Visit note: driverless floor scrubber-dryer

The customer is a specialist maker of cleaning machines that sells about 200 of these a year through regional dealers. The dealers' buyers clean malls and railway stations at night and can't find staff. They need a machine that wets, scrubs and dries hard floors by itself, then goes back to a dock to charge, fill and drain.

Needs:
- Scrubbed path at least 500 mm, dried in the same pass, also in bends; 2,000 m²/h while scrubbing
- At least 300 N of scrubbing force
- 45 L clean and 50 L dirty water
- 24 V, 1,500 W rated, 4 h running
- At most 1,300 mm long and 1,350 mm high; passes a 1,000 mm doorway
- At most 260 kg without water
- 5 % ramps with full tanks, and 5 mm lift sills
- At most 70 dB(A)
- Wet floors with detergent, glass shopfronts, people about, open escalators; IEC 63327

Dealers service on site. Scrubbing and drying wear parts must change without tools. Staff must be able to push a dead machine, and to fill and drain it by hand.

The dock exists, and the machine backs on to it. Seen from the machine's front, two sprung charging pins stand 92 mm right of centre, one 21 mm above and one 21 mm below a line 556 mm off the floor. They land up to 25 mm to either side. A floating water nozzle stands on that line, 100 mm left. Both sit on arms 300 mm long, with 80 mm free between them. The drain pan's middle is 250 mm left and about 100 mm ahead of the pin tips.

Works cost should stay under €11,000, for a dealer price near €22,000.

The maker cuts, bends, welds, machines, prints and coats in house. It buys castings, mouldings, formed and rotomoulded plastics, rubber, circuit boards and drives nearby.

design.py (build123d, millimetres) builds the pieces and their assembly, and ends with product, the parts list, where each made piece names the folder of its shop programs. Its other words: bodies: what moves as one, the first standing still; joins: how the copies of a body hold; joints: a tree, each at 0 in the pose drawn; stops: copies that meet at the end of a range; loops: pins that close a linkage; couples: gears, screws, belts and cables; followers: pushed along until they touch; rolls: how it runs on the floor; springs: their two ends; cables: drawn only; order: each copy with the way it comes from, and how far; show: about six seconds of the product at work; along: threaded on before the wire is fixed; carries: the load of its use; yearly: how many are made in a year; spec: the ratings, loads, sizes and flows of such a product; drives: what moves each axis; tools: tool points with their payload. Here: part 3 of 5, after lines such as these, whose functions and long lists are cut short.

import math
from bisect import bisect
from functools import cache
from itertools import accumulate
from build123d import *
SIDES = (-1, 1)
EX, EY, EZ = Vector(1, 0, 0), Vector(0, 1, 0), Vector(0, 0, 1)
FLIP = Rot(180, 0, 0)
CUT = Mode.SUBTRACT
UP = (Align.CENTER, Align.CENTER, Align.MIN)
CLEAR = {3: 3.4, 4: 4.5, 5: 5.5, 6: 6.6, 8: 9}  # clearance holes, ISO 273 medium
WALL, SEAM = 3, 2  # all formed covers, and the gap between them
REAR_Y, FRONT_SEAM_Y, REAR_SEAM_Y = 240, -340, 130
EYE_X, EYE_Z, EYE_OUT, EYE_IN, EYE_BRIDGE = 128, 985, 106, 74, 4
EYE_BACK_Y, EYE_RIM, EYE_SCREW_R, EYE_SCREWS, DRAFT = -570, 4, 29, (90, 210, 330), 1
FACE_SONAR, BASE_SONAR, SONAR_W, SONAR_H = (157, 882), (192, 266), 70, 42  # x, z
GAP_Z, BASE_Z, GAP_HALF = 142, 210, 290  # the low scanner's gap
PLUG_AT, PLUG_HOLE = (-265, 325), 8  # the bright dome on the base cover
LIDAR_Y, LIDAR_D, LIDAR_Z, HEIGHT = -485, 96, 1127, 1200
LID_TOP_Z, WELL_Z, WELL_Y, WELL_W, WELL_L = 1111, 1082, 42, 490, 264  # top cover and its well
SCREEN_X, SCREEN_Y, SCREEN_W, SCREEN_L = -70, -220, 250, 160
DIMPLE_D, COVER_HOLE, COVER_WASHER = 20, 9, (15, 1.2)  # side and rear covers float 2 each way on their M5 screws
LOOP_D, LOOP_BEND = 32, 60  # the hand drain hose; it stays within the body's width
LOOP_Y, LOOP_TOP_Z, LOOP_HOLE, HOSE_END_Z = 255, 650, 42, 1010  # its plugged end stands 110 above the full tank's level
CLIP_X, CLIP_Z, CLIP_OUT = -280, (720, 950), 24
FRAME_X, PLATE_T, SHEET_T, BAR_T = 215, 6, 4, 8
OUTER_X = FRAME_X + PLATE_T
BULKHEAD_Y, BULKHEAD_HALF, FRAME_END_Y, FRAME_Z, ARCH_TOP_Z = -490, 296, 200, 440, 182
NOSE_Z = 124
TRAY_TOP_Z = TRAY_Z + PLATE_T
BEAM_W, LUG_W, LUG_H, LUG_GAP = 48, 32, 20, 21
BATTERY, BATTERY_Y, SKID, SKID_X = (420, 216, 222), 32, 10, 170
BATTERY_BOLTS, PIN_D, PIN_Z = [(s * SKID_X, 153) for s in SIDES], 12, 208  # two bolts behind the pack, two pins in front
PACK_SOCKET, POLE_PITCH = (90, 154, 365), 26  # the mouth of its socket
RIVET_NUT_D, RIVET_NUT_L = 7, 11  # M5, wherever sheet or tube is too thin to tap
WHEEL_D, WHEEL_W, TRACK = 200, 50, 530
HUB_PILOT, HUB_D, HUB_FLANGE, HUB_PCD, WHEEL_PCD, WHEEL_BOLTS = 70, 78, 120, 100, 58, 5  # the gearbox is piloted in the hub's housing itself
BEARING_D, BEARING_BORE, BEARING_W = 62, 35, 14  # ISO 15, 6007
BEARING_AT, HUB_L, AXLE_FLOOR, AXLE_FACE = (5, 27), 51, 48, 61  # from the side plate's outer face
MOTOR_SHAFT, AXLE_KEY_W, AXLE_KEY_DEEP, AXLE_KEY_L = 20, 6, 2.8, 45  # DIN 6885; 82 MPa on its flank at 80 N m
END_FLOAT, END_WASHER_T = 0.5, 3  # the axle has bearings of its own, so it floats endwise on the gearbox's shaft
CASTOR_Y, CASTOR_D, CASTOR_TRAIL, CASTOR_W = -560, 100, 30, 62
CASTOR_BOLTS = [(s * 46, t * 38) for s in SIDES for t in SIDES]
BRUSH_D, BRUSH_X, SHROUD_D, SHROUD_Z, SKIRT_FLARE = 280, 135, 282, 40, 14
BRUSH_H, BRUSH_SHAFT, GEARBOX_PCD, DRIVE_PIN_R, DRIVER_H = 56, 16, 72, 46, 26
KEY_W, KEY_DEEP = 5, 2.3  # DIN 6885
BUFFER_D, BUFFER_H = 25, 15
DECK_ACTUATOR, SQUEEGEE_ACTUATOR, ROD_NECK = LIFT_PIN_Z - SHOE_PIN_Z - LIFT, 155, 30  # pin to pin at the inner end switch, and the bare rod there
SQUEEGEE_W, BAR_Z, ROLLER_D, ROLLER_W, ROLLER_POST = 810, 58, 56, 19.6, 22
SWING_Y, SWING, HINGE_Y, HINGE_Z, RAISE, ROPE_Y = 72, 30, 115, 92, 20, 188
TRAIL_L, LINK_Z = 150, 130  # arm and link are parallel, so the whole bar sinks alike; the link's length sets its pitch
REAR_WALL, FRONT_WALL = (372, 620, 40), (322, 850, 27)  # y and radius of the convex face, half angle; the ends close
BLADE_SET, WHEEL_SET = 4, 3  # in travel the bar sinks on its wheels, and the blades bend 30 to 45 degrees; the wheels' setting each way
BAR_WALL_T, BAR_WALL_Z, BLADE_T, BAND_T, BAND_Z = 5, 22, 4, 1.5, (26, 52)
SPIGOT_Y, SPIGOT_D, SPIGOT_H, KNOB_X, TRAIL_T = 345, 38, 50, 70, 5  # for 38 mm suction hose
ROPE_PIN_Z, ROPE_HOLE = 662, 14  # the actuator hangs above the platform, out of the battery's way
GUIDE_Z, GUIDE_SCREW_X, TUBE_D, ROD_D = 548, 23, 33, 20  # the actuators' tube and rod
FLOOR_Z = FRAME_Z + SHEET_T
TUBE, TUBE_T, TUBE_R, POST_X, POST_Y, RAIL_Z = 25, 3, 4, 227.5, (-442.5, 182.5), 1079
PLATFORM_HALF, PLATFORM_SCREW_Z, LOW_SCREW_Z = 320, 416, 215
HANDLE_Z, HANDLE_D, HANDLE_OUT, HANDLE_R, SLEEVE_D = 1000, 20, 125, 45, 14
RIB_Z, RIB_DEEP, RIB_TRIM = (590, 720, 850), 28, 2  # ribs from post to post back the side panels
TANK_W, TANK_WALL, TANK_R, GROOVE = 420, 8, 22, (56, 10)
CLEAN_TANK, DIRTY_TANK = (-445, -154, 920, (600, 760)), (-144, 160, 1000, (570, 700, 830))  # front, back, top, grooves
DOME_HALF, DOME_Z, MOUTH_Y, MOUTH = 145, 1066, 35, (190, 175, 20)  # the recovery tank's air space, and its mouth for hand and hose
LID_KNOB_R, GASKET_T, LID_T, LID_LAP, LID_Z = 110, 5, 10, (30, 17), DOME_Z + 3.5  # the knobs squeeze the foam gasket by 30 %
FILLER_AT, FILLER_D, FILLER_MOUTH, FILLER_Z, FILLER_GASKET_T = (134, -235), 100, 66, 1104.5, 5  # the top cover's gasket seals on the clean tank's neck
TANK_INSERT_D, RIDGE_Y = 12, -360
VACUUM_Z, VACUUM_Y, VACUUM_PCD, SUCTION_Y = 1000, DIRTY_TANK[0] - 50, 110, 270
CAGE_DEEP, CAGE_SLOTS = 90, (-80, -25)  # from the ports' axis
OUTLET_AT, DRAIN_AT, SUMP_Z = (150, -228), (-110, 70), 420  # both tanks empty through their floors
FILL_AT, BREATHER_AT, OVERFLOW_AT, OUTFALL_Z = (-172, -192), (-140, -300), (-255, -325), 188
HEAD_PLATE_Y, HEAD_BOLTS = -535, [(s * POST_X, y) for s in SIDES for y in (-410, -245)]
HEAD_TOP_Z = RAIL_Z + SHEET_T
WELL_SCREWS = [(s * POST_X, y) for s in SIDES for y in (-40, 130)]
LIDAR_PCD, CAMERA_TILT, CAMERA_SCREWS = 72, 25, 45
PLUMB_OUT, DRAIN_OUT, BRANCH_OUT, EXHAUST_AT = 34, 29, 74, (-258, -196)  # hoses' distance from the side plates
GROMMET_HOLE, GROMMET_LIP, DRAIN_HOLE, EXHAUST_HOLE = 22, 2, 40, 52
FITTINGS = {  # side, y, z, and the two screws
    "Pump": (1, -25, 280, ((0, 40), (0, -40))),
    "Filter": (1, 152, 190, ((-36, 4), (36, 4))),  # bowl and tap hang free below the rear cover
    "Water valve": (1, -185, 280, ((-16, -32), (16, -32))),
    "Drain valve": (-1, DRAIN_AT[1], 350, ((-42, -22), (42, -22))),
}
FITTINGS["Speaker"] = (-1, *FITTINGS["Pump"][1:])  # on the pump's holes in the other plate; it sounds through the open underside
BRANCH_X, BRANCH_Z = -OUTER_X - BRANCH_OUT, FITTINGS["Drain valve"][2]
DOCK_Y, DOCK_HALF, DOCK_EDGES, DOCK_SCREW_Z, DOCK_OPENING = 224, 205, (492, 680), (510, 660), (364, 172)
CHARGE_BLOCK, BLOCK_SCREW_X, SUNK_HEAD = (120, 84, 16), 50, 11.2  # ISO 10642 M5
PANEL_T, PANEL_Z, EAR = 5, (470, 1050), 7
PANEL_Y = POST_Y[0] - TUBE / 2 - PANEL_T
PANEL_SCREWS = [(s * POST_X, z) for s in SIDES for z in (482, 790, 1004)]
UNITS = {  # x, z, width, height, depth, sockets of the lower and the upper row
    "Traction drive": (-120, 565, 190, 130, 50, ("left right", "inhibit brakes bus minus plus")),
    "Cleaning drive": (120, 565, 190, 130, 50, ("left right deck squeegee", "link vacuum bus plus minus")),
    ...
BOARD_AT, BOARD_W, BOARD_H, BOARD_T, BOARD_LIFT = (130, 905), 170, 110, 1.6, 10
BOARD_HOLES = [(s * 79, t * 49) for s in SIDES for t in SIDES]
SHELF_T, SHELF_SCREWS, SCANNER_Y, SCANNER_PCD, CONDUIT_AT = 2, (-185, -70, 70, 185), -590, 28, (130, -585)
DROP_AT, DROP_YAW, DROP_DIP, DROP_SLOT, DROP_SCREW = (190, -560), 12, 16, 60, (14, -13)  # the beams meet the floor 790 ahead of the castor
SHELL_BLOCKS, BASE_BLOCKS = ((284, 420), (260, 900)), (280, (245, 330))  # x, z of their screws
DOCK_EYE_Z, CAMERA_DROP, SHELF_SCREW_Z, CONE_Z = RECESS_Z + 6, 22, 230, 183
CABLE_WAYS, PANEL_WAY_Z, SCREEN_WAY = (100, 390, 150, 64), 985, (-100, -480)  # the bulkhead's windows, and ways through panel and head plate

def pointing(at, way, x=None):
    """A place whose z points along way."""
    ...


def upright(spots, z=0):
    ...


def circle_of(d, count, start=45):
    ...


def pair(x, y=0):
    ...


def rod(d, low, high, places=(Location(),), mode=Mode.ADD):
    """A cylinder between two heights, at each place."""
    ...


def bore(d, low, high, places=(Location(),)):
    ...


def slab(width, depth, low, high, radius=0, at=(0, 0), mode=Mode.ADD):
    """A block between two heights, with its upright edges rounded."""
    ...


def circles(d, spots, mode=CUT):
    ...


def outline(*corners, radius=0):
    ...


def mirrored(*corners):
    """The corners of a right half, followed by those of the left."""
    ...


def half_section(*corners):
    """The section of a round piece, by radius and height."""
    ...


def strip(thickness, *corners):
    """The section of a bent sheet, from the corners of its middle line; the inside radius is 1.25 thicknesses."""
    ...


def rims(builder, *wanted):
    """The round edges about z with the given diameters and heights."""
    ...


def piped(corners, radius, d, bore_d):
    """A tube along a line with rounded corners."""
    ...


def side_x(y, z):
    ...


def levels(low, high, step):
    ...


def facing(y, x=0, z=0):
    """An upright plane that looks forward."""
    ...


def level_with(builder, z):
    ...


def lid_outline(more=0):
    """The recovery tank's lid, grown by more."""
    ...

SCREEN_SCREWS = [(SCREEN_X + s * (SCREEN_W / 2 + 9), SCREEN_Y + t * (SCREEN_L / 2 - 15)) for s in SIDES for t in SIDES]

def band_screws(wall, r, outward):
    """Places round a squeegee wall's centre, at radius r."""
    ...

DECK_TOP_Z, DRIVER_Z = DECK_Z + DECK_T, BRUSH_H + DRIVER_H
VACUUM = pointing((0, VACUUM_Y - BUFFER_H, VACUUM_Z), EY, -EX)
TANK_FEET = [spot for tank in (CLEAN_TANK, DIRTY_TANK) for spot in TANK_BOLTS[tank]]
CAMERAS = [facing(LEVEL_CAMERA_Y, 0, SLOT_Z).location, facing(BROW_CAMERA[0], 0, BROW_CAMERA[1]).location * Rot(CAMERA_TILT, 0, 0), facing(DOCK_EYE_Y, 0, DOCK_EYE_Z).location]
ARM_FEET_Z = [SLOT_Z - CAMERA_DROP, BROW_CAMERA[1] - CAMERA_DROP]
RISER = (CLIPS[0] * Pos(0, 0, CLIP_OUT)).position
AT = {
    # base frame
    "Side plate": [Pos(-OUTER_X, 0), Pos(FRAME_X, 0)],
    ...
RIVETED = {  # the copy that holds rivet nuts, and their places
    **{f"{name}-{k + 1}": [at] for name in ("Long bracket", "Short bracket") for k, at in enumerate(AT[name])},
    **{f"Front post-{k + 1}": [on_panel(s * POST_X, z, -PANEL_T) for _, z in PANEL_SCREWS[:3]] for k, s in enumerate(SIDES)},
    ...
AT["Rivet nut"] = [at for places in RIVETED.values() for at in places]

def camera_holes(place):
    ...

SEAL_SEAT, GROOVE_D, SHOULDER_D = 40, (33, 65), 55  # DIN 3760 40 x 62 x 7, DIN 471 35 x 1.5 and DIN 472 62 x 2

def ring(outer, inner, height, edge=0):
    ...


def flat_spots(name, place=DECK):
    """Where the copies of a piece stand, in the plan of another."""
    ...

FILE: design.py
def curved(wall, inner, thickness, low, high, hole_d, notches=0):
    """One layer of the squeegee, rolled round the origin; its middle lies on +y."""
    with BuildPart() as layer:
        start = Plane.XZ.rotated((0, 0, 90 - wall[2]))
        revolve(start * outline((inner, low), (inner + thickness, low), (inner + thickness, high), (inner, high)), Axis.Z, 2 * wall[2])
        bore(hole_d, -1, thickness + 1, band_screws(wall, inner, 1))
        if notches:  # they let the water in between the blades
            with PolarLocations(inner, notches, 96 - wall[2], 2 * wall[2] - 12, endpoint=True):
                Box(20, 6, 16, mode=CUT)
    return layer.part


def make_rear_wall():
    return curved(REAR_WALL, REAR_WALL[1] - BAR_WALL_T, BAR_WALL_T, BAR_WALL_Z, BAR_Z, 5)


def make_rear_blade():
    return curved(REAR_WALL, REAR_WALL[1], BLADE_T, 0, BAND_Z[1], CLEAR[6])


def make_rear_band():
    return curved(REAR_WALL, REAR_WALL[1] + BLADE_T, BAND_T, *BAND_Z, CLEAR[6])


def make_front_wall():
    return curved(FRONT_WALL, FRONT_WALL[1] - BAR_WALL_T, BAR_WALL_T, BAR_WALL_Z, BAR_Z, 5)


def make_front_blade():
    return curved(FRONT_WALL, FRONT_WALL[1] - BAR_WALL_T - BLADE_T, BLADE_T, 0, BAND_Z[1], CLEAR[6], notches=8)


def make_front_band():
    return curved(FRONT_WALL, FRONT_WALL[1] - BAR_WALL_T - BLADE_T - BAND_T, BAND_T, *BAND_Z, CLEAR[6])


def make_spigot():
    return ring(SPIGOT_D, SPIGOT_D - 4, SPIGOT_H)


def make_wheel_hanger():
    with BuildPart() as hanger:
        with BuildSketch() as flat:
            add(outline(*mirrored((14, -13 - WHEEL_SET), (14, BAR_Z - ROLLER_D / 2 - BLADE_SET))))
            fillet(flat.vertices().group_by(Axis.Y)[0], 11)
            SlotCenterToCenter(2 * WHEEL_SET, 8.2, rotation=90, mode=CUT)  # sets how far the blades bend
        extrude(amount=SHEET_T, dir=EZ)
    return hanger.part


def make_roller_post():
    with BuildPart() as post:
        rod(20, 0, ROLLER_POST)
        bore(8, 0, ROLLER_POST)
        chamfer(rims(post, (20, ROLLER_POST)), 0.5)
    return post.part


def make_roller():
    return ring(ROLLER_D, 10.1, ROLLER_W, 2.5)


def make_actuator_guide():
    back = DOCK_Y - SHEET_T - ROPE_Y
    with BuildPart() as guide:
        slab(2 * GUIDE_SCREW_X + 14, back + 12, -9, 9, 3, (0, (back - 12) / 2))
        bore(TUBE_D + 0.5, -9, 9)
        slab(TUBE_D + 0.5, 20, -9, 9, at=(0, -10), mode=CUT)
        bore(3.2, -15, 0, [pointing((s * GUIDE_SCREW_X, back, 0), EY) for s in SIDES])
    return guide.part


# ---- Upper frame: MIG welded, bolted on the base frame
def make_platform():
    side, floor = PLATFORM_HALF - SHEET_T / 2, FRAME_Z + SHEET_T / 2
    with BuildPart() as platform:
        extrude(facing(-330) * strip(SHEET_T, *mirrored((side, PLATFORM_SCREW_Z - 11), (side, floor))), amount=450, dir=EY)
        slab(2 * PLATFORM_HALF - 50, FRAME_END_Y - PANEL_Y + 4, FRAME_Z, FLOOR_Z, 20, (0, (FRAME_END_Y + PANEL_Y - 4) / 2))
        bore(RIVET_NUT_D, -SHEET_T, 0, RIVETED["Platform-1"])
        ways = ((GROMMET_HOLE, [OVERFLOW_AT]), (ROPE_HOLE, [(0, ROPE_Y)]), (EXHAUST_HOLE, [EXHAUST_AT]))
        for d, spots in ((CLEAR[8], flat_spots("Frame bolt", Location())), (CLEAR[6], TANK_FEET), (7, pair(POST_X, POST_Y[0])), *ways):
            bore(d, FRAME_Z, FLOOR_Z, upright(spots))
        with BuildSketch(Plane.XY.offset(FRAME_Z)):
            for (x, y), toward, width in ((OUTLET_AT, 10, 34), (DRAIN_AT, -10, 50)):  # the tanks' elbows drop through
                SlotCenterPoint((x + toward, y), (x, y), width)
        extrude(amount=SHEET_T, mode=CUT)
    return platform.part


def square_tube(plane, low, high):
    with BuildSketch(plane.offset(low), mode=Mode.PRIVATE) as section:
        RectangleRounded(TUBE, TUBE, TUBE_R)
        RectangleRounded(TUBE - 2 * TUBE_T, TUBE - 2 * TUBE_T, TUBE_R - TUBE_T, mode=CUT)
    extrude(section.sketch, amount=high - low, dir=plane.z_dir)


POST_L, RAIL_Y = RAIL_Z - TUBE - FLOOR_Z, (POST_Y[0] - TUBE / 2, POST_Y[1] + TUBE / 2)
RAIL_HOLES = [(0, y) for _, y in HEAD_BOLTS[:2] + WELL_SCREWS[:2]]


def make_front_post():
    with BuildPart() as post:
        square_tube(Plane.XY, 0, POST_L)
        bore(RIVET_NUT_D, 0, TUBE, [facing(0, 0, z - FLOOR_Z).location for _, z in PANEL_SCREWS[:3]])
    return post.part


def make_rear_post():
    with BuildPart() as post:
        square_tube(Plane.XY, 0, POST_L)
        bore(SLEEVE_D + 0.2, -TUBE, TUBE, [facing(0, 0, HANDLE_Z - FLOOR_Z).location])
    return post.part


def make_handle_sleeve():
    """It keeps the handle's bolt from crushing the post; its welds are dressed flush."""
    with BuildPart() as sleeve:
        rod(SLEEVE_D, -TUBE, 0)
        bore(SLEEVE_D - 5, -TUBE, 0)
    return sleeve.part


def make_rail():
    with BuildPart() as rail:
        square_tube(Plane.ZX, *RAIL_Y)
        bore(RIVET_NUT_D, 0, TUBE, upright(RAIL_HOLES))
    return rail.part


def make_cross_rail():
    with BuildPart() as rail:
        square_tube(Plane.YZ, TUBE / 2 - POST_X, POST_X - TUBE / 2)
        bore(4, -TUBE, 0)  # vent
    return rail.part


def make_lift_beam():
    with BuildPart() as beam:
        with BuildSketch():
            Rectangle(2 * POST_X - TUBE, LUG_W)
            RectangleRounded(2 * LUG_W, BEAM_W - 4, 5)
        extrude(amount=BAR_T)
    return beam.part


def rib_edge(z, inset):
    """Points behind the side panel's inner face."""
    return [(side_x(y, z + SHEET_T) - WALL - inset, y) for y in levels(FRONT_SEAM_Y + 6, REAR_SEAM_Y - 6, 115)]


def rib(z):
    post, flat, (front, rear) = POST_X + TUBE / 2, TUBE / 2 - TUBE_R, POST_Y
    legs = [(post + 40, rear + flat), (post, rear + flat), (post, rear - flat)], [(post, front + flat), (post, front - flat), (post + 25, front - flat)]
    with BuildPart() as web:
        extrude(Plane.XY.offset(z) * outline(*rib_edge(z, RIB_TRIM), *legs[0], *rib_edge(z, RIB_TRIM + RIB_DEEP)[::-1], *legs[1]), amount=SHEET_T, dir=EZ)
    return web.part


def make_low_rib():
    return rib(RIB_Z[0])


def make_middle_rib():
    return rib(RIB_Z[1])


def make_high_rib():
    return rib(RIB_Z[2])


def make_handle():
    with BuildPart() as handle:
        add(piped(mirrored((POST_X, 0), (POST_X, HANDLE_OUT)), HANDLE_R, HANDLE_D, 0))
        bore(8, 0, 20, [pointing((s * POST_X, 0, 0), EY) for s in SIDES])
    return handle.part


def make_head_plate():
    floor, back = RAIL_Z + SHEET_T / 2, VACUUM_Y + SHEET_T / 2
    with BuildPart() as plate:
        extrude(Plane.XY.offset(RAIL_Z) * outline(*mirrored((190, HEAD_PLATE_Y), (POST_X + 16, RAIL_Y[0] + 20), (POST_X + 16, VACUUM_Y - 25)), radius=10), amount=SHEET_T, dir=EZ)
        extrude(Plane.YZ * strip(SHEET_T, (back - 40, floor), (back, floor), (back, VACUUM_Z - 48)), amount=70, both=True)
        fillet(plate.edges().filter_by(Axis.Y).group_by(Axis.Z)[0], 12)
        bore(CLEAR[6], -6, 1, AT["Head bolt"] + AT["Vacuum screw"])
        bore(RIVET_NUT_D, -6, 1, RIVETED["Head plate-1"])
        bore(CLEAR[5], -6, 1, AT["Lidar screw"])
        bore(30, RAIL_Z, HEAD_TOP_Z, upright([(0, LIDAR_Y), SCREEN_WAY]))
        bore(SPIGOT_D + 12, 0, 30, [VACUUM])
        slab(FILLER_D + 10, 2 * FILLER_D, RAIL_Z, HEAD_TOP_Z, FILLER_D / 2, (FILLER_AT[0], FILLER_AT[1] + FILLER_D / 2 - 5), CUT)
    return plate.part


def make_lidar_mount():
    height = LIDAR_Z - HEAD_TOP_Z
    with BuildPart() as mount:
        rod(LIDAR_D, 0, height)
        bore(50, 0, height)
        chamfer(rims(mount, (LIDAR_D, 0), (LIDAR_D, height)), 0.5)
        bore(CLEAR[5], 0, height, upright(circle_of(LIDAR_PCD, 4)))
    return mount.part


def make_electronics_panel():
    half, (wing_x, wing_z) = POST_X + TUBE / 2, SHELL_BLOCKS[1]
    with BuildPart() as panel:
        with BuildSketch(facing(PANEL_Y + PANEL_T)):
            add(outline(*mirrored((half, PANEL_Z[0]), (half, wing_z - 24), (wing_x + 12, wing_z - 14), (wing_x + 12, wing_z + 14), (half, wing_z + 24), (half, PANEL_Z[1])), radius=5))
            with Locations((0, PANEL_WAY_Z)):
                SlotOverall(60, 30, mode=CUT)
            for name, d in (("Panel screw", CLEAR[6]), ("Unit screw", 4), ("Camera arm screw", 5), ("Board standoff", 3), ("Cheek screw", CLEAR[5])):
                circles(d, [(at.position.X, at.position.Z) for at in AT[name]])
        extrude(amount=PANEL_T)
    return panel.part


def camera_arm(k):
    """It reaches forward from the panel, and turns up behind its camera."""
    back, web, foot = CAMERAS[k] * Pos(0, 0, -SHELF_T / 2), ARM_FEET_Z[k], PANEL_Y - SHELF_T / 2
    top, way = (back * Pos(0, 12)).position, Plane(back).y_dir
    knee = top + way * ((web - top.Z) / way.Z)
    with BuildPart() as arm:
        extrude(Plane.YZ * strip(SHELF_T, (foot, web - 28), (foot, web), (knee.Y, web), (top.Y, top.Z)), amount=30, both=True)
        camera_holes(CAMERAS[k])
        bore(CLEAR[5], -3, 1, AT["Camera arm screw"])
    return arm.part


def make_level_arm():
    return camera_arm(0)


def make_brow_arm():
    return camera_arm(1)


def make_controller_board():
    with BuildPart() as board:
        slab(BOARD_W, BOARD_H, 0, BOARD_T, 3)
        bore(3.2, 0, BOARD_T, upright(BOARD_HOLES))
    return board.part


EYE_BOARD_D = EYE_OUT + 2 * EYE_RIM


def make_eye_board():
    with BuildPart() as board:
        rod(EYE_BOARD_D, 0, BOARD_T)
        bore(3.2, 0, BOARD_T, upright(circle_of(2 * EYE_SCREW_R, len(EYE_SCREWS), EYE_SCREWS[0])))
    return board.part


# ---- Tanks: rotomoulded, then drilled
def dome_section(inset):
    """The recovery tank from the front: a dome of air stands on its shoulders."""
    half, top = TANK_W / 2 - inset, DIRTY_TANK[2] - inset
    with BuildSketch(mode=Mode.PRIVATE) as section:
        add(outline(*mirrored((half, FLOOR_Z + inset), (half, top), (DOME_HALF - inset, top), (DOME_HALF - inset, DOME_Z - inset))))
        hollow = [v for v in section.vertices() if abs(v.X) < half - 1 and v.Y < top + 1]
        fillet([v for v in section.vertices() if v not in hollow], TANK_R + 4 - inset)
        fillet([v for v in section.vertices() if abs(v.X) < DOME_HALF + 1 and abs(v.Y - top) < 1], 6 + inset)
    return section.sketch


def tank_body(tank, inset):
    """A tank's outside, or with an inset its inside; grooves stiffen its walls."""
    front, back, top, grooves = tank
    middle, (wide, deep) = (front + back) / 2, GROOVE
    width, length, half = TANK_W - 2 * inset, back - front - 2 * inset, wide / 2 + inset / 4
    with BuildPart() as body:
        if tank is CLEAN_TANK:
            slab(width, length, FLOOR_Z + inset, top - inset, at=(0, middle))
            fillet(body.edges(), TANK_R - inset)
            extrude(Plane.YZ * Pos(RIDGE_Y, top - inset) * outline(*mirrored((half - 2 * deep, -deep), (half + 2, 1))), amount=TANK_W, both=True, mode=CUT)
            rod(FILLER_D - 2 * inset, top - inset, FILLER_Z - inset, upright([FILLER_AT]))
            fillet(level_with(body, FILLER_Z - inset).edges(), 9 - inset)
            fillet([edge for edge in body.edges().filter_by(GeomType.CIRCLE) if (edge.arc_center - (*FILLER_AT, top - inset)).length < 0.01], 3 + inset)
        else:
            extrude(facing(front + inset) * dome_section(inset), amount=length, dir=EY)
            fillet(body.faces().filter_by(Plane.XZ).edges(), TANK_R - inset)
        for z in grooves:
            slab(width + 20, length + 20, z - half, z + half, at=(0, middle), mode=CUT)
            for rise, less in ((-half, 0), (2 * deep - half, deep), (half - 2 * deep, deep), (half, 0)):
                with BuildSketch(Plane((0, middle, z + rise))):
                    RectangleRounded(width - 2 * less, length - 2 * less, TANK_R - inset - less)
            loft(ruled=True)
    return body.part


def tank_mouth(tank):
    with BuildSketch(Plane.XY.offset(FILLER_Z if tank is CLEAN_TANK else DOME_Z), mode=Mode.PRIVATE) as mouth:
        with Locations(FILLER_AT if tank is CLEAN_TANK else (0, MOUTH_Y)):
            Circle(FILLER_MOUTH / 2) if tank is CLEAN_TANK else RectangleRounded(*MOUTH)
    return mouth.sketch


def tank_holes(tank):
    """Diameters and places, with z out of the wall."""
    if tank is CLEAN_TANK:
        return [(TANK_INSERT_D, AT["Tank insert"][:4]), (12, AT["Outlet elbow"] + AT["Tank barb"]), (GROMMET_HOLE, AT["Level seal"][:2])]
    return [(TANK_INSERT_D, AT["Tank insert"][4:]), (25, AT["Drain elbow"]), (GROMMET_HOLE, AT["Level seal"][2:]), (SPIGOT_D, AT["Vacuum spigot"] + AT["Suction elbow"])]


def water_tank(tank):
    with BuildPart() as hollow:
        add(tank_body(tank, 0))
        add(tank_body(tank, TANK_WALL), mode=CUT)
        extrude(tank_mouth(tank), amount=-TANK_WALL - 1, mode=CUT)
        for d, places in tank_holes(tank):
            bore(d, -TANK_WALL - 1, 1, places)
    return hollow.part


def make_clean_tank():  # 45 litres to the upper level switch; it is filled by the dock or through its neck, and emptied by the strainer's tap with the bowl off
    return water_tank(CLEAN_TANK)


def make_recovery_tank():  # 50 litres to the level switch
    return water_tank(DIRTY_TANK)


def make_filler_gasket():
    return ring(FILLER_D - 16, FILLER_MOUTH + 4, FILLER_GASKET_T)


def make_lid_gasket():
    with BuildPart() as gasket:
        extrude(lid_outline(-3), amount=GASKET_T)
        slab(*MOUTH[:2], 0, GASKET_T, MOUTH[2], mode=CUT)
        bore(CLEAR[6], 0, GASKET_T, upright(pair(LID_KNOB_R)))
    return gasket.part


def make_tank_lid():
    with BuildPart() as lid:
        extrude(lid_outline(), amount=LID_T)
        bore(7.5, 0, LID_T, upright(pair(LID_KNOB_R)))
    return lid.part


# ---- Standard parts
HEADS = {  # diameter, height and key of the head
    "ISO4762": {3: (5.5, 3, 2.5), 4: (7, 4, 3), 5: (8.5, 5, 4), 6: (10, 6, 5), 8: (13, 8, 6)},
    "ISO7380": {4: (7.6, 2.2, 2.5), 5: (9.5, 2.75, 3), 6: (10.5, 3.3, 4), 8: (14, 4.4, 5)},
    "TAPPING": {2.9: (5.5, 2.4, 2), 4.2: (8, 3.4, 3)},
}
SCREWS = {
    "ISO4762 M3x6": ["Board screw", "Camera screw", "Drop sensor screw"], "ISO4762 M3x8": ["Rear camera screw"], "ISO4762 M4x8": ["Unit screw"], "ISO4762 M4x25": ["Pad screw"], "ISO4762 M4x40": ["Scanner screw"],
    "ISO4762 M5x8": ["Shelf screw"], "ISO4762 M5x10": ["Fitting screw", "Roll stop"], "ISO4762 M5x12": ["Block screw", "Cheek screw"], "ISO4762 M5x16": ["Head bolt", "Panel screw"], "ISO4762 M5x55": ["Lidar screw"],
    "ISO4762 M6x10": ["Bumper screw", "Vacuum screw"], "ISO4762 M6x12": ["Post screw", "Contact screw", "Tower bolt", "Drive pin"],
    "ISO4762 M6x16": ["Brush motor screw", "Driver screw", "Tank bolt", "Battery bolt", "Axle screw"], "ISO4762 M8x12": ["Frame bolt"], "ISO4762 M8x14": ["Castor bolt"],
    "ISO4762 M8x16": ["Wheel bolt", "Post end screw"], "ISO4762 M8x25": ["Hub bolt"], "ISO4762 M8x40": ["Handle bolt"],
    "ISO7380 M4x8": ["Screen screw"], "ISO7380 M5x8": ["Shroud screw", "Camera arm screw"], "ISO7380 M5x12": ["Cap screw", "Top screw"], "ISO7380 M5x16": ["Hatch screw", "Dock screw", "Clip screw"],
    "ISO7380 M6x8": ["Liner screw"], "TAPPING 2.9x9.5": ["Eye screw"], "TAPPING 4.2x16": ["Guide screw"],
}
LOCKED = ["Axle screw", "Wheel bolt", "Hub bolt", "Castor bolt", "Tower bolt", "Brush motor screw", "Driver screw", "Drive pin", "Post screw", "Post end screw", "Bumper screw", "Vacuum screw", "Roll stop"]  # they turn or shake
SCREW_OF = {name: size for size, names in SCREWS.items() for name in names}


def hexagon(flats, low, high, mode=Mode.ADD):
    with BuildSketch(Plane.XY.offset(low), mode=Mode.PRIVATE) as section:
        RegularPolygon(flats / 2, 6, major_radius=False)
    extrude(section.sketch, amount=high - low, dir=EZ, mode=mode)


def make_screw(name):
    standard, size = SCREW_OF[name].split()
    d, length = map(float, size.strip("M").split("x"))
    head, height, key = HEADS[standard][d]
    with BuildPart() as screw:
        rod(head, 0, height)
        fillet(rims(screw, (head, height)), d / 10 if standard == "ISO4762" else 0.85 * height)
        rod(d, -length, 0)
        hexagon(key, 0.4 * height, height, CUT)
    return screw.part


def make_cover_screw():
    """The origin lies under its captive washer."""
    d, t = COVER_WASHER
    with BuildPart() as screw:
        add(Pos(0, 0, t) * make_screw("Hatch screw"))
        rod(d, 0, t)
    return screw.part


def make_thumb_screw():
    """DIN 464, M5x12."""
    with BuildPart() as screw:
        rod(10, 0, 7.5)
        rod(20, 7.5, 11.5)
        chamfer(rims(screw, (20, 7.5), (20, 11.5)), 0.5)
        rod(5, -12, 0)
    return screw.part


def make_charging_block_screw():
    with BuildPart() as screw:
        revolve(half_section((0, 0), (SUNK_HEAD / 2, 0), (2.5, 2.5 - SUNK_HEAD / 2), (2.5, -30), (0, -30)))
        hexagon(3, -2, 0, CUT)
    return screw.part


def make_shoulder_screw(d, length):
    """ISO 7379; the origin is the shoulder's end."""
    head, height, thread, reach = {8: (13, 5.5, 6, 11), 10: (16, 7, 8, 13), 16: (24, 11, 12, 18)}[d]
    with BuildPart() as screw:
        rod(head, length, length + height)
        rod(d - 0.02, 0, length)
        rod(thread, -reach, 0)
        hexagon(d / 2, length + 2, length + height, CUT)
    return screw.part


def make_nut(d, flats, height, collar=0):
    with BuildPart() as nut:
        hexagon(flats, 0, height)
        if collar:
            rod(flats - 1, height, height + collar)
        bore(d, 0, height + collar)
    return nut.part


def make_bush(inner, outer, length, flange_d, flange_t):
    """The origin lies under the flange."""
    with BuildPart() as bush:
        rod(flange_d, 0, flange_t)
        rod(outer, flange_t - length, 0)
        bore(inner, flange_t - length, flange_t)
    return bush.part


def make_insert(outer, d, length, deep):
    with BuildPart() as insert:
        rod(outer, -length, 0)
        bore(d, -deep, 0)
    return insert.part


def make_rivet_nut():
    with BuildPart() as nut:
        rod(RIVET_NUT_D, -RIVET_NUT_L, 0)
        bore(5, -RIVET_NUT_L, 0)
        bore(5.4, -SHEET_T, 0)
    return nut.part


def make_standoff(d, flats, length, stud):
    with BuildPart() as standoff:
        hexagon(flats, 0, length)
        rod(d, -stud, 0)
        bore(d, length - 2 * d, length)
    return standoff.part


def make_buffer():
    with BuildPart() as buffer:
        rod(BUFFER_D, 0, BUFFER_H)
        rod(6, -6, 0)
        bore(6, BUFFER_H - 8, BUFFER_H)
    return buffer.part


def make_star_knob(d, height, hub_d, hub_h, thread, stud):
    """DIN 6336."""
    with BuildPart() as knob:
        rod(d, hub_h, height)
        fillet(rims(knob, (d, height)), 3)
        bore(d / 4, hub_h, height, upright(circle_of(1.08 * d, 7)))
        rod(hub_d, 0, hub_h)
        rod(thread, -stud, 0)
    return knob.part


def make_eye_bolt():
    with BuildPart() as bolt:
        rod(20, 0, 6)
        rod(6, -13, 0)
        with Locations(facing(0, 0, 18.5)):
            Torus(13.8, 3.8)
    return bolt.part


AXLE_CLIP_T = 1.5  # ring thickness
AXLE_CLIP_LUG = 5.6  # height of the lugs, across the ring
AXLE_CLIP_B = 3.9  # ring's width opposite the gap
AXLE_CLIP_HOLE = 2.5  # plier holes
AXLE_CLIP_WIDE = 5  # width of a lug, along the ring
AXLE_CLIP_GROOVE = GROOVE_D[0]  # groove diameter
AXLE_CLIP_GAP = 5  # gap between the lugs, fitted


def make_axle_clip_ring():
    inner = AXLE_CLIP_GROOVE / 2  # it sits on the groove's floor
    across = AXLE_CLIP_GAP / 2 + AXLE_CLIP_WIDE / 2  # from the middle to a plier hole
    with BuildPart() as ring:
        with BuildSketch() as flat:
            with Locations((0, 0.2 * AXLE_CLIP_B)):
                Circle(inner + 0.8 * AXLE_CLIP_B)  # off centre: the ring thins towards its lugs
            with Locations((-across, -0.6 * inner), (across, -0.6 * inner)):
                Rectangle(AXLE_CLIP_WIDE, inner + AXLE_CLIP_LUG, align=(Align.CENTER, Align.MAX))
            Circle(inner + AXLE_CLIP_LUG, mode=Mode.INTERSECT)
            Circle(inner, mode=Mode.SUBTRACT)
            Rectangle(AXLE_CLIP_GAP, inner + 2 * AXLE_CLIP_LUG, align=(Align.CENTER, Align.MAX), mode=Mode.SUBTRACT)
            fillet(flat.vertices(), 0.15 * AXLE_CLIP_B)
            down = math.sqrt((inner + AXLE_CLIP_LUG - AXLE_CLIP_HOLE) ** 2 - across**2)
            with Locations((-across, -down), (across, -down)):
                Circle(AXLE_CLIP_HOLE / 2, mode=Mode.SUBTRACT)  # for the pliers
        extrude(amount=AXLE_CLIP_T)
    return ring.part


HUB_CLIP_T = 2  # ring thickness
HUB_CLIP_LUG = 7.3  # height of the lugs, across the ring

HUB_CLIP_B = 5.5  # ring's width opposite the gap
HUB_CLIP_HOLE = 2.5  # plier holes
HUB_CLIP_GROOVE = GROOVE_D[1]  # groove diameter
HUB_CLIP_GAP = 8.1  # gap between the lugs, fitted


def make_hub_clip_ring():
    outer = HUB_CLIP_GROOVE / 2  # it presses on the groove's floor
    reach, across = outer - HUB_CLIP_LUG + HUB_CLIP_HOLE, HUB_CLIP_GAP / 2 + HUB_CLIP_HOLE  # a plier hole from the middle of the ring, and of the gap
    turn = math.asin(across / reach)
    with BuildPart() as ring:
        with BuildSketch() as flat:
            Circle(outer + HUB_CLIP_B)
            with Locations((0, -0.2 * HUB_CLIP_B)):
                Circle(outer - 0.8 * HUB_CLIP_B, mode=Mode.SUBTRACT)  # off centre: the ring thins towards its lugs
            with Locations(Location((0, 0, 0), (0, 0, math.degrees(turn)))):
                with Locations((-HUB_CLIP_GAP / 4, -outer)):
                    Rectangle(2 * HUB_CLIP_HOLE + HUB_CLIP_GAP / 2, 2 * HUB_CLIP_LUG)
            mirror(about=Plane.YZ)
            Circle(outer, mode=Mode.INTERSECT)
            Rectangle(HUB_CLIP_GAP, 2 * outer, align=(Align.CENTER, Align.MAX), mode=Mode.SUBTRACT)
            fillet(flat.vertices(), 0.2 * HUB_CLIP_B)
            with Locations(*[(side * across, -reach * math.cos(turn)) for side in (-1, 1)]):
                Circle(HUB_CLIP_HOLE / 2, mode=Mode.SUBTRACT)  # for the pliers
        extrude(amount=HUB_CLIP_T)
    return ring.part


HUB_SEAL_D = SEAL_SEAT  # shaft diameter
HUB_SEAL_OD = BEARING_D  # outer diameter, of the housing's bore
HUB_SEAL_W = 7  # width
HUB_SEAL_DUST = 0  # dust lips: 0 for type A, 1 for type AS


def make_hub_seal_seal():
    r, h, w = HUB_SEAL_D / 2, (HUB_SEAL_OD - HUB_SEAL_D) / 2, HUB_SEAL_W  # h is the room between shaft and housing
    ring = [(0.93, 0), (1, 0.1), (1, 0.9), (0.93, 1), (0.76, 1), (0.72, 0.95), (0.72, 0.28)]
    # the lip touches the shaft at 0.72 of the width: steep (45 deg) on the oil side, shallow (25 deg) on the air side
    lip = [(0.3, 0.28), (0.25, 0.42), (0.3, 0.56), (0.3, 0.76), (0.36, 0.8), (0.36, 0.88), (0.3, 0.95), (0.23, 0.95), (0, 0.72), (0.205, 0.28), (0.22, 0)]
    with BuildPart() as seal:
        with BuildSketch(Plane.XZ):
            with BuildLine():
                Polyline(*[(r + a * h, b * w) for a, b in ring], *[(r + a * w, b * w) for a, b in lip], close=True)
            make_face()
            with Locations((r + 0.34 * w, 0.66 * w)):
                Circle(0.07 * w)  # the garter spring, in its groove, a little to the air side of the edge
            if HUB_SEAL_DUST:
                with BuildLine():
                    Polyline(*[(r + a * w, b * w) for a, b in [(0.25, 0.02), (0.25, 0.2), (0, 0.1), (0, 0.04)]], close=True)
                make_face()
        revolve(axis=Axis.Z)
    return seal.part


PORTS = {  # sockets and hose barbs: the tip, the way that it points, and its diameter
    "Traction motor": [((-44, 0, -176), -EX, 18)],
    "Brush motor": [((52, 0, 100), EX, 16)],
    **dict.fromkeys(["Deck actuator", "Squeegee actuator"], [((-64, 0, 29), -EX, 12)]),
    "Battery plug": [((0, s * POLE_PITCH / 2, 66), EZ, 14) for s in SIDES] + [((0, 0, 66), EZ, 7)],
    "Contact lug": [((12, 0, 22), EZ, 10)],
    "Speaker": [((38, 0, 14), EX, 9)],
    "Pump": [((66, 0, PLUMB_OUT), EX, 10), ((-66, 0, PLUMB_OUT), -EX, 10), ((-51, 20, 26), -EX, 9)],
    "Filter": [((18, 40, PLUMB_OUT), EY, 10), ((-18, 40, PLUMB_OUT), EY, 10)],
    "Water valve": [((40, 0, PLUMB_OUT), EX, 10), ((-40, 10, PLUMB_OUT), -EX, 10), ((-40, -10, PLUMB_OUT), -EX, 10), ((-23, 48, 28), -EX, 9)],
    "Drain valve": [((0, SUMP_Z - BRANCH_Z, -30), -EZ, 25), ((0, -48, DRAIN_OUT), -EY, 25), ((-50, 0, BRANCH_OUT), -EX, 25), ((38, 18, 40), EX, 9)],
    "Vacuum motor": [((96, 0, -31), EX, SPIGOT_D), ((0, PANEL_WAY_Z - VACUUM_Z, -171), -EZ, 14)],
    "Fill elbow": [((0, 36, -8), EY, 10)],
    "Nozzle": [((0, 0, 30), EZ, 10)],
    "Tank barb": [((0, 0, 26), EZ, 10)],
    "Outlet elbow": [((0, -28, FLOOR_Z - SUMP_Z), -EY, 10)],
    "Drain elbow": [((0, -36, FLOOR_Z - SUMP_Z), -EY, 25)],
    "Suction elbow": [((0, -75, SUCTION_Y - DIRTY_TANK[1]), -EY, SPIGOT_D)],
    "Level switch": [((0, 0, 12), EZ, 8)],
    **dict.fromkeys(["Drop sensor", "Rear drop sensor"], [((0, -16, 34), EZ, 6)]),
    "Scanner": [((0, 0, 6), EZ, 8)],
    "Lidar base": [((0, 0, -10), -EZ, 14)],
    **dict.fromkeys(["Depth camera", "Dock camera"], [((0, 0, -6), -EZ, 9)]),
    "Sonar": [((0, 0, -24), -EZ, 8)],
    "Screen": [((SCREEN_WAY[0] - SCREEN_X, -SCREEN_L / 2 - 6, -15), -EY, 10)],
    **{name: [((width * ((k + 0.5) / count - 0.5), s * height / 4, depth + 6), EZ, 14) for s, row in zip(SIDES, rows) for count in [len(row.split())] for k in range(count)] for name, (_, _, width, height, depth, rows) in UNITS.items()},
}


def sockets(name, length=22):
    for tip, way, d in PORTS[name]:
        rod(d, -length, 0, [pointing(tip, way)])


def passages(name, count, length):
    """Bores the first ports of a unit through."""
    for tip, way, d in PORTS[name][:count]:
        bore(0.7 * d, -length, 0, [pointing(tip, way)])


def keyed_shaft(d, low, high, key_at, key_l, key_w):
    """DIN 6885 A."""
    rod(d - 0.02, low, high)
    with BuildSketch(Plane.YZ.offset(d / 2 - key_w / 2 - 0.5), mode=Mode.PRIVATE) as key:
        with Locations((0, key_at)):
            SlotOverall(key_l, key_w - 0.02, rotation=90)
    extrude(key.sketch, amount=key_w, dir=EX)


def make_traction_motor():
    with BuildPart() as motor:
        for d, low, high in ((HUB_PILOT - 0.03, -PLATE_T, -1), (HUB_FLANGE, -20, -PLATE_T), (96, -76, -20), (80, -152, -76), (72, -190, -152)):  # pilot, flange, gearbox, motor, brake and encoder
            rod(d, low, high)
        chamfer(rims(motor, (96, -76), (72, -190)), 3)
        sockets("Traction motor")
        bore(25.08, -40, 0)
        bore(8, -20, -PLATE_T, upright(circle_of(HUB_PCD, 4)))
    return motor.part


def make_traction_shaft():
    end = AXLE_FLOOR + END_FLOAT
    with BuildPart() as shaft:
        rod(25, -39.9, -END_FLOAT)
        keyed_shaft(MOTOR_SHAFT, -END_FLOAT, end, AXLE_FLOOR / 2, AXLE_KEY_L, AXLE_KEY_W)
        bore(6, end - 16, end)
    return shaft.part


def make_wheel():
    with BuildPart() as wheel:
        rod(WHEEL_D - 40, AXLE_FACE + 8 - WHEEL_W, AXLE_FACE + 8)
        bore(WHEEL_D - 54, 0, AXLE_FACE)
        bore(SEAL_SEAT + 0.1, AXLE_FACE, AXLE_FACE + 4.5)
        bore(CLEAR[8], AXLE_FACE, AXLE_FACE + 8, upright(circle_of(WHEEL_PCD, WHEEL_BOLTS)))
    return wheel.part


def make_tyre():
    middle = TRACK / 2 - OUTER_X
    with BuildPart() as tyre:
        rod(WHEEL_D, middle - WHEEL_W / 2, middle + WHEEL_W / 2)
        fillet(tyre.edges().filter_by(GeomType.CIRCLE), 7)
        bore(WHEEL_D - 40, 0, WHEEL_W + middle)
    return tyre.part


def make_castor_plate():
    with BuildPart() as plate:
        slab(116, 100, NOSE_Z - 5, NOSE_Z, 10)
        rod(78, NOSE_Z - 11, NOSE_Z - 5)
        bore(40.1, NOSE_Z - 11, NOSE_Z - 2)
        bore(CLEAR[8], NOSE_Z - 5, NOSE_Z, upright(CASTOR_BOLTS))
    return plate.part


def make_castor_fork():
    axle, crown, inner = pointing((0, CASTOR_TRAIL, CASTOR_D / 2), EX), CASTOR_D + 4, CASTOR_W / 2 + 1
    with BuildPart() as fork:
        with BuildSketch(Plane.YZ) as side:
            add(outline((-32, crown + 4), (-32, crown - 8), (CASTOR_TRAIL - 14, CASTOR_D / 2 - 16), (CASTOR_TRAIL + 19, CASTOR_D / 2 - 16), (32, crown + 4)))
            fillet(side.vertices().group_by(Axis.Y)[0], 14)
        extrude(amount=inner + 4, both=True)
        slab(2 * inner, 120, 0, crown, mode=CUT)
        rod(72, crown + 4, NOSE_Z - 11.05)
        rod(40, crown + 4, NOSE_Z - 2.05)
        rod(12, -inner, inner, [axle])
        rod(19, inner + 4, inner + 11, [axle, axle * FLIP])
    return fork.part


def make_castor_wheels():
    with BuildPart() as wheels:
        rod(CASTOR_D, 4, CASTOR_W / 2, [Location(), FLIP])
        fillet(wheels.edges().filter_by(GeomType.CIRCLE), 6)
        rod(34, -CASTOR_W / 2 - 0.8, CASTOR_W / 2 + 0.8)
        bore(12.08, -CASTOR_W, CASTOR_W)
    return wheels.part


def make_brush_motor():
    with BuildPart() as motor:
        for d, low, high in ((40, -5, 0), (100, 0, 14), (94, 14, 80), (86, 80, 224)):  # pilot, flange, gearbox, motor
            rod(d, low, high)
        fillet(rims(motor, (86, 224)), 8)
        sockets("Brush motor")
        bore(22.08, -5, 40)
        bore(6, 0, 13, upright(circle_of(GEARBOX_PCD, 4)))
    return motor.part


SHAFT_END = BRUSH_H + 6 - DECK_TOP_Z


def make_brush_shaft():
    with BuildPart() as shaft:
        rod(22, DRIVER_Z - DECK_TOP_Z, 39.9)
        keyed_shaft(BRUSH_SHAFT, SHAFT_END, DRIVER_Z - DECK_TOP_Z, SHAFT_END + 10, 18, KEY_W)
        bore(6, SHAFT_END, SHAFT_END + 16)
    return shaft.part


TUFT_ROOT = ((62, BRUSH_H / 2), (60, BRUSH_H / 2 + 6), (BRUSH_D / 2 - 11, BRUSH_H / 2 + 6), (BRUSH_D / 2 - 13, BRUSH_H / 2))  # the tufts are anchored in the back


def make_brush_back():
    """Water falls into its trough, and runs through to the bristles."""
    r, low = BRUSH_D / 2 - 8, BRUSH_H / 2
    with BuildPart() as back:
        revolve(half_section((15, low + 10), (55, low + 10), (55, low), *TUFT_ROOT, (r, low), (r, low + 12), (100, BRUSH_H), (95, BRUSH_H), (93, low + 12), (77, low + 12), (75, BRUSH_H), (15, BRUSH_H)), Axis.Z)
        bore(10.5, BRUSH_H - 8, BRUSH_H, upright(circle_of(2 * DRIVE_PIN_R, 3, 60)))
        bore(8, low, BRUSH_H, upright(circle_of(170, 6)))
    return back.part


def make_bristles():
    with BuildPart() as bristles:
        revolve(half_section((58, 0), (BRUSH_D / 2, 0), *TUFT_ROOT[::-1]), Axis.Z)
        bore(8, 0, BRUSH_H, upright(circle_of(170, 6)))
    return bristles.part


def make_actuator(name, closed):
    """The origin is the rear pin, which lies along y."""
    with BuildPart() as case:
        rod(ROD_D, -10, 14)
        slab(77, 38, 14, 44, 18, (-19.5, 0))
        rod(TUBE_D, 44, closed - ROD_NECK)
        rod(34, 44, 102, [Pos(-38, 0)])
        sockets(name)
        bore(ROD_D + 0.08, 54, closed)
        bore(8.05, -ROD_D, ROD_D, [pointing((0, 0, 0), EY)])
    return case.part


def make_actuator_rod(closed):
    with BuildPart() as ram:
        rod(ROD_D, 55 - closed, 10)
        bore(8.05, -ROD_D, ROD_D, [pointing((0, 0, 0), EY)])
    return ram.part


def make_battery():
    length, (x, y, z) = BATTERY[1], Vector(PACK_SOCKET) - (0, BATTERY_Y, TRAY_TOP_Z)
    with BuildPart() as battery:
        slab(*BATTERY[:2], SKID, BATTERY[2], 8)
        for s in SIDES:
            slab(40, length + 20, 0, SKID, at=(s * SKID_X, 14))
            rod(PIN_D, 0, 16, [facing(-length / 2, s * SKID_X, PIN_Z - TRAY_TOP_Z).location])
        chamfer(battery.faces().group_by(Axis.Y)[0].edges(), 2)
        bore(CLEAR[6], 0, SKID, upright([(bolt_x, bolt_y - BATTERY_Y) for bolt_x, bolt_y in BATTERY_BOLTS]))
        slab(70, 28, z - 28, z + 28, at=(x - 35, y))  # the socket
        slab(25, 18, z - 20, z + 20, at=(x - 12.5, y), mode=CUT)
        slab(140, 60, 120, 136, 10, (-90, length / 2 + 12))  # the handle
        slab(112, 30, 120, 136, 4, (-90, length / 2 + 15), CUT)
    return battery.part


def make_battery_plug():
    with BuildPart() as plug:
        slab(18.04, 40, -24, 0)
        slab(26, 56, 0, 60, 4)
        sockets("Battery plug", 8)
    return plug.part


def make_contact_lug():
    with BuildPart() as lug:
        slab(24, 13, 0, 2, 6, (5.5, 0))
        sockets("Contact lug", 21)
        bore(6.4, 0, 2)
    return lug.part


def make_pitch_link():
    """The origin is the front eye; the link runs along x."""
    axis = pointing((0, 0, 0), EX)
    with BuildPart() as link:
        rod(24, -4.5, 4.5, upright([(0, 0), (TRAIL_L, 0)]))
        rod(8, 0, TRAIL_L, [axis])
        for low, high in ((35, 39), (40, TRAIL_L - 40), (TRAIL_L - 39, TRAIL_L - 35)):  # the barrel between its lock nuts
            add(axis * Pos(0, 0, low) * make_nut(8, 13, high - low))
        bore(10.04, -4.5, 4.5, upright([(0, 0), (TRAIL_L, 0)]))
    return link.part


def foot(name, width, height, rise=0):
    slab(width, height, 0, 4, 5, (0, rise))
    bore(CLEAR[5], 0, 4, upright(FITTINGS[name][3]))


def make_pump():
    with BuildPart() as pump:
        foot("Pump", 50, 96)
        slab(50, 30, 4, 12)
        rod(60, -45, 45, [pointing((0, 0, PLUMB_OUT), EX)])
        sockets("Pump")
        passages("Pump", 2, 40)
    return pump.part


def make_speaker():
    with BuildPart() as speaker:
        foot("Speaker", 50, 96)
        rod(64, 4, 32)
        bore(54, 29, 32)
        sockets("Speaker")
    return speaker.part


def make_filter():
    with BuildPart() as body:
        foot("Filter", 88, 24, 4)
        slab(58, 36, 4, 58, 5, (0, 4))
        rod(44, -62, -14, [pointing((0, 0, PLUMB_OUT), EY)])
        slab(34, 8, 58, 68, 3)  # the tap
        sockets("Filter")
        passages("Filter", 2, 40)
        bore(7, -18, 18, [pointing((0, 4, PLUMB_OUT), EX)])
    return body.part


def make_water_valve():
    with BuildPart() as valve:
        foot("Water valve", 48, 62, -10)
        slab(40, 44, 4, 52, 4)
        rod(34, 22, 64, [pointing((0, 0, 28), EY)])
        sockets("Water valve")
        passages("Water valve", 3, 30)
    return valve.part


def make_drain_valve():
    """The branch for the hand hose leaves above the ball."""
    inlet = SUMP_Z - BRANCH_Z
    with BuildPart() as valve:
        foot("Drain valve", 102, 24, -22)
        slab(64, 56, 4, 54, 6)
        slab(40, inlet + 16, 4, 54, 6, (0, inlet / 2 + 8))
        rod(34, 54, BRANCH_OUT + 15)
        sockets("Drain valve", 40)
        passages("Drain valve", 3, 59)
        bore(17.5, 0, inlet, [pointing((0, 0, DRAIN_OUT), EY)])
        bore(17.5, DRAIN_OUT, BRANCH_OUT)
    return valve.part


def make_drain_hose():
    """To drain by hand, it is pulled from its clips, unplugged above the water's level, and lowered to a gully."""
    corners = [(BRANCH_X, DRAIN_AT[1] + 20, BRANCH_Z), (BRANCH_X, LOOP_Y, BRANCH_Z), (RISER.X, RISER.Y, LOOP_TOP_Z), (RISER.X, RISER.Y, HOSE_END_Z)]
    with BuildPart() as hose:
        add(piped(corners, LOOP_BEND, LOOP_D, 24))
    return hose.part


def make_drain_clamp():
    with BuildPart() as clamp:
        rod(LOOP_D + 1, -3.5, 3.5)
        slab(4, 8, -3.5, 3.5, 1, (LOOP_D / 2 + 1, 0))  # the ear
        bore(LOOP_D - 0.6, -3.5, 3.5)
    return clamp.part


def make_drain_plug():
    with BuildPart() as plug:
        rod(24.8, -28, 0)
        rod(LOOP_D + 2, 0, 5)
        slab(40, 8, 5, 20, 3)  # the wing that spreads it
    return plug.part


def make_hose_clip():
    axis = pointing((0, 0, CLIP_OUT), EY)
    with BuildPart() as clip:
        slab(18, 16, 0, CLIP_OUT - 10, 2)
        rod(LOOP_D + 4, -8, 8, [axis])
        bore(LOOP_D - 0.4, -8, 8, [axis])
        slab(2 * LOOP_D, 16, CLIP_OUT + 7, 2 * CLIP_OUT, mode=CUT)
        bore(CLEAR[5], 0, CLIP_OUT)
        bore(10.5, 3.5, CLIP_OUT)
    return clip.part


def make_filler_cap():
    """The origin lies on the top cover."""
    with BuildPart() as cap:
        rod(FILLER_MOUTH + 0.6, FILLER_Z - TANK_WALL - LID_TOP_Z, 0)
        rod(FILLER_MOUTH + 18, 0, 4)
        slab(56, 8, 4, 11, 3)
        bore(FILLER_MOUTH - 5, FILLER_Z - TANK_WALL - LID_TOP_Z, 0)
    return cap.part


def make_rib_trim(z):
    with BuildPart() as trim:
        extrude(Plane.XY.offset(z - 1.5) * outline(*rib_edge(z, -0.2), *rib_edge(z, RIB_TRIM + 7)[::-1]), amount=SHEET_T + 3, dir=EZ)
        add(rib(z), mode=CUT)
    return trim.part


def make_dome_plug():
    with BuildPart() as plug:
        rod(14, 0, 3)
        fillet(rims(plug, (14, 3)), 2.8)
        rod(PLUG_HOLE - 0.2, -WALL - 1, 0)
        with Locations((0, 0, -WALL - 4.5)):
            Cone(PLUG_HOLE / 2 - 0.3, PLUG_HOLE / 2 + 0.35, 4.2, align=UP)  # the barb
        bore(PLUG_HOLE - 1.8, -WALL - 4.5, 0)
        for size in ((10, 1.5), (1.5, 10)):
            slab(*size, -WALL - 4.5, 0, mode=CUT)
    return plug.part


def make_vacuum_motor():
    with BuildPart() as motor:
        rod(144, -62, 0)
        fillet(rims(motor, (144, -62), (144, 0)), 6)
        rod(92, -165, -62)
        rod(SPIGOT_D, 0, 34)
        sockets("Vacuum motor", 30)
        bore(SPIGOT_D - 6, -40, 34)
        passages("Vacuum motor", 1, 90)
        bore(6, -9, 0, upright(circle_of(VACUUM_PCD, 3, 90)))
    return motor.part


def make_fill_elbow():
    with BuildPart() as elbow:
        slab(24, 30, -18, 0, 3)
        rod(16, 0, 18)
        sockets("Fill elbow")
        bore(9, -12, 18)
        passages("Fill elbow", 1, 36)
    return elbow.part


def make_fill_coupling():
    """Its funnel gathers the dock's floating nozzle."""
    with BuildPart() as coupling:
        revolve(half_section((8, 0), (8, 16), (5.5, 16), (5.5, 26), (31, 52), (33, 52), (12, 26), (12, 0)), Axis.Z)
        hexagon(24.5, 0, 12)
        bore(16, 0, 16)
    return coupling.part


def make_nozzle():
    with BuildPart() as nozzle:
        rod(10, -14, 0)
        hexagon(14, 0, 9)
        sockets("Nozzle")
        bore(5, -14, 30)
    return nozzle.part


CAGE_BEAD = -22  # where a cage snaps into the groove of its port


def make_tank_port(d, hole, flange, corners, radius=0):
    """A fitting that is spin welded on a tank; its bore follows the corners."""
    with BuildPart() as fitting:
        rod(flange, 0, 4)
        rod(hole, -TANK_WALL, 0)
        bore(d - 1, -TANK_WALL, 4)
        add(piped(corners, radius, d, 0.78 * d) if radius else Pos(corners[0]) * ring(d, 0.78 * d, corners[1][2] - corners[0][2]))
        if corners[0][2] < CAGE_BEAD:
            add(Pos(0, 0, CAGE_BEAD - 2) * ring(d + 2, d - 1, 4), mode=CUT)
    return fitting.part


def make_elbow(name, hole, flange, radius, inside=TANK_WALL):
    tip, _, d = PORTS[name][0]
    return make_tank_port(d, hole, flange, [(0, 0, -inside), (0, 0, tip[2]), tip], radius)


def make_strainer(d, ball=0):
    """A slotted cage that snaps on a port's inner end. Its far side is blind, so that spray can't cross to the other port."""
    axis, (low, high) = pointing((0, 0, -30 - d / 2), EY, EZ), CAGE_SLOTS
    with BuildPart() as cage:
        rod(d, -CAGE_DEEP, 26, [axis])
        rod(SPIGOT_D + 6, -42, -12)
        bore(d - 4, 2 - CAGE_DEEP, 24, [axis])
        bore(SPIGOT_D + 0.06, -44, -12)
        r = SPIGOT_D / 2
        revolve(half_section((r + 0.2, CAGE_BEAD - 1.9), (r - 0.4, CAGE_BEAD - 1.5), (r - 0.4, CAGE_BEAD), (r + 0.2, CAGE_BEAD + 1.9)), Axis.Z)
        with Locations(axis * Pos(0, 0, (low + high) / 2)):
            with PolarLocations(d / 2, 11, -110, 220, endpoint=True):
                Box(8, 6, high - low, mode=CUT)
        if ball:  # it floats up against the seat
            add(axis * Pos(0, 0, high) * ring(d - 2, 0.75 * ball, 2.5))
            with Locations(axis * Pos(0, 0, ball / 2 + 1.5 - CAGE_DEEP)):
                Sphere(ball / 2)
    return cage.part


def make_grommet(inner, hole, wall):
    """The origin lies on the wall's face."""
    with BuildPart() as grommet:
        rod(hole + 6, 0, GROMMET_LIP)
        rod(hole, -wall, 0)
        with Locations(Pos(0, 0, -wall) * FLIP):
            Cone(hole / 2 + 0.8, hole / 2 - 1, GROMMET_LIP, align=UP)
        bore(inner, -wall - GROMMET_LIP, GROMMET_LIP)
    return grommet.part


def make_edge_trim():
    width, height = CABLE_WAYS[2:]
    with BuildPart() as trim:
        slab(width + 12, height + 12, -PLATE_T - 1.5, 1.5, 20)
        slab(width + 14, height + 14, -PLATE_T, 0, mode=CUT)
        slab(width, height, -PLATE_T, 0, 14)
        slab(width - 3, height - 3, -PLATE_T - 1.5, 1.5, 12.5, mode=CUT)
    return trim.part


def make_level_switch():
    with BuildPart() as switch:
        rod(24, 0, 4)
        rod(16, -TANK_WALL - 2 * GROMMET_LIP, 0)
        rod(14, -60, 0)
        sockets("Level switch", 10)
    return switch.part


def make_drop_sensor(dip):
    """Its beam leaves along y, and dips through the plane of its foot."""
    lens = Plane.YZ * Pos(3, 10) * Rot(0, 0, -dip)
    with BuildPart() as sensor:
        slab(2 * DROP_SCREW[0] + 9, 16, 0, 3, 3, (0, DROP_SCREW[1]))
        slab(18, 36, 0, 28, at=(0, -4))
        extrude(lens * outline((0, -40), (40, -40), (40, 40), (0, 40)), amount=9, both=True, mode=CUT)
        sockets("Drop sensor", 8)
        bore(CLEAR[3], 0, 3, upright(pair(*DROP_SCREW)))
    return sensor.part


def make_scanner():
    with BuildPart() as scanner:
        rod(44, -16, 0)
        rod(40, GAP_Z - CONE_Z - 1, -16)
        fillet(scanner.edges().sort_by(Axis.Z)[0], 8)
        sockets("Scanner", 8)
        bore(4, -11, 0, upright(pair(SCANNER_PCD / 2)))
    return scanner.part


LIDAR_BASE_H = 13


def make_lidar_base():
    with BuildPart() as base:
        rod(LIDAR_D, 0, LIDAR_BASE_H)
        sockets("Lidar base", 12)
        bore(5, 0, 10, upright(circle_of(LIDAR_PCD, 4)))
    return base.part


def make_lidar_window():
    with BuildPart() as window:
        rod(LIDAR_D, LIDAR_BASE_H, HEIGHT - LIDAR_Z)
        fillet(rims(window, (LIDAR_D, HEIGHT - LIDAR_Z)), 3)
    return window.part


def make_camera(name, width, height, depth, lenses):
    with BuildPart() as camera:
        slab(width, height, 0, depth, 5)
        sockets(name, 8)
        bore(9, depth - 1, depth, upright([(x, 0) for x in lenses]))
        bore(3, 0, 5.5, upright(pair(CAMERA_SCREWS / 2)))
    return camera.part


def make_sonar():
    with BuildPart() as sonar:
        with BuildSketch():
            SlotOverall(SONAR_W, SONAR_H)
        extrude(amount=4)
        fillet(sonar.faces().sort_by(Axis.Z)[-1].edges(), 2.5)
        bore(23, 2, 4, upright(pair(12.5)))
        rod(14, 2, 3.5, upright(pair(12.5)))
        rod(16, -18, 0)
        sockets("Sonar", 8)
    return sonar.part


SCREEN_TAPS = [(x - SCREEN_X, y - SCREEN_Y) for x, y in SCREEN_SCREWS]


def make_screen():
    with BuildPart() as screen:
        slab(SCREEN_W, SCREEN_L, -22, 0, 6)
        slab(SCREEN_W + 30, SCREEN_L - 10, -WALL - 7, -WALL, 4)
        sockets("Screen")
        bore(4, -WALL - 7, -WALL, upright(SCREEN_TAPS))
    return screen.part


BUTTON_DEEP = 47


def make_stop_button():
    with BuildPart() as button:
        rod(22, -BUTTON_DEEP, 25)
        rod(29.5, 0, 11)
        rod(40, 25, 39)
        fillet(rims(button, (40, 39)), 8)
    return button.part


def make_key_switch():
    with BuildPart() as switch:
        rod(22, -BUTTON_DEEP, 0)
        rod(30, 0, 9)
        slab(22, 3, 9, 30, 1)
    return switch.part


def make_push_button():
    with BuildPart() as button:
        rod(22, -BUTTON_DEEP, 9)
        rod(30, 0, 7)
    return button.part
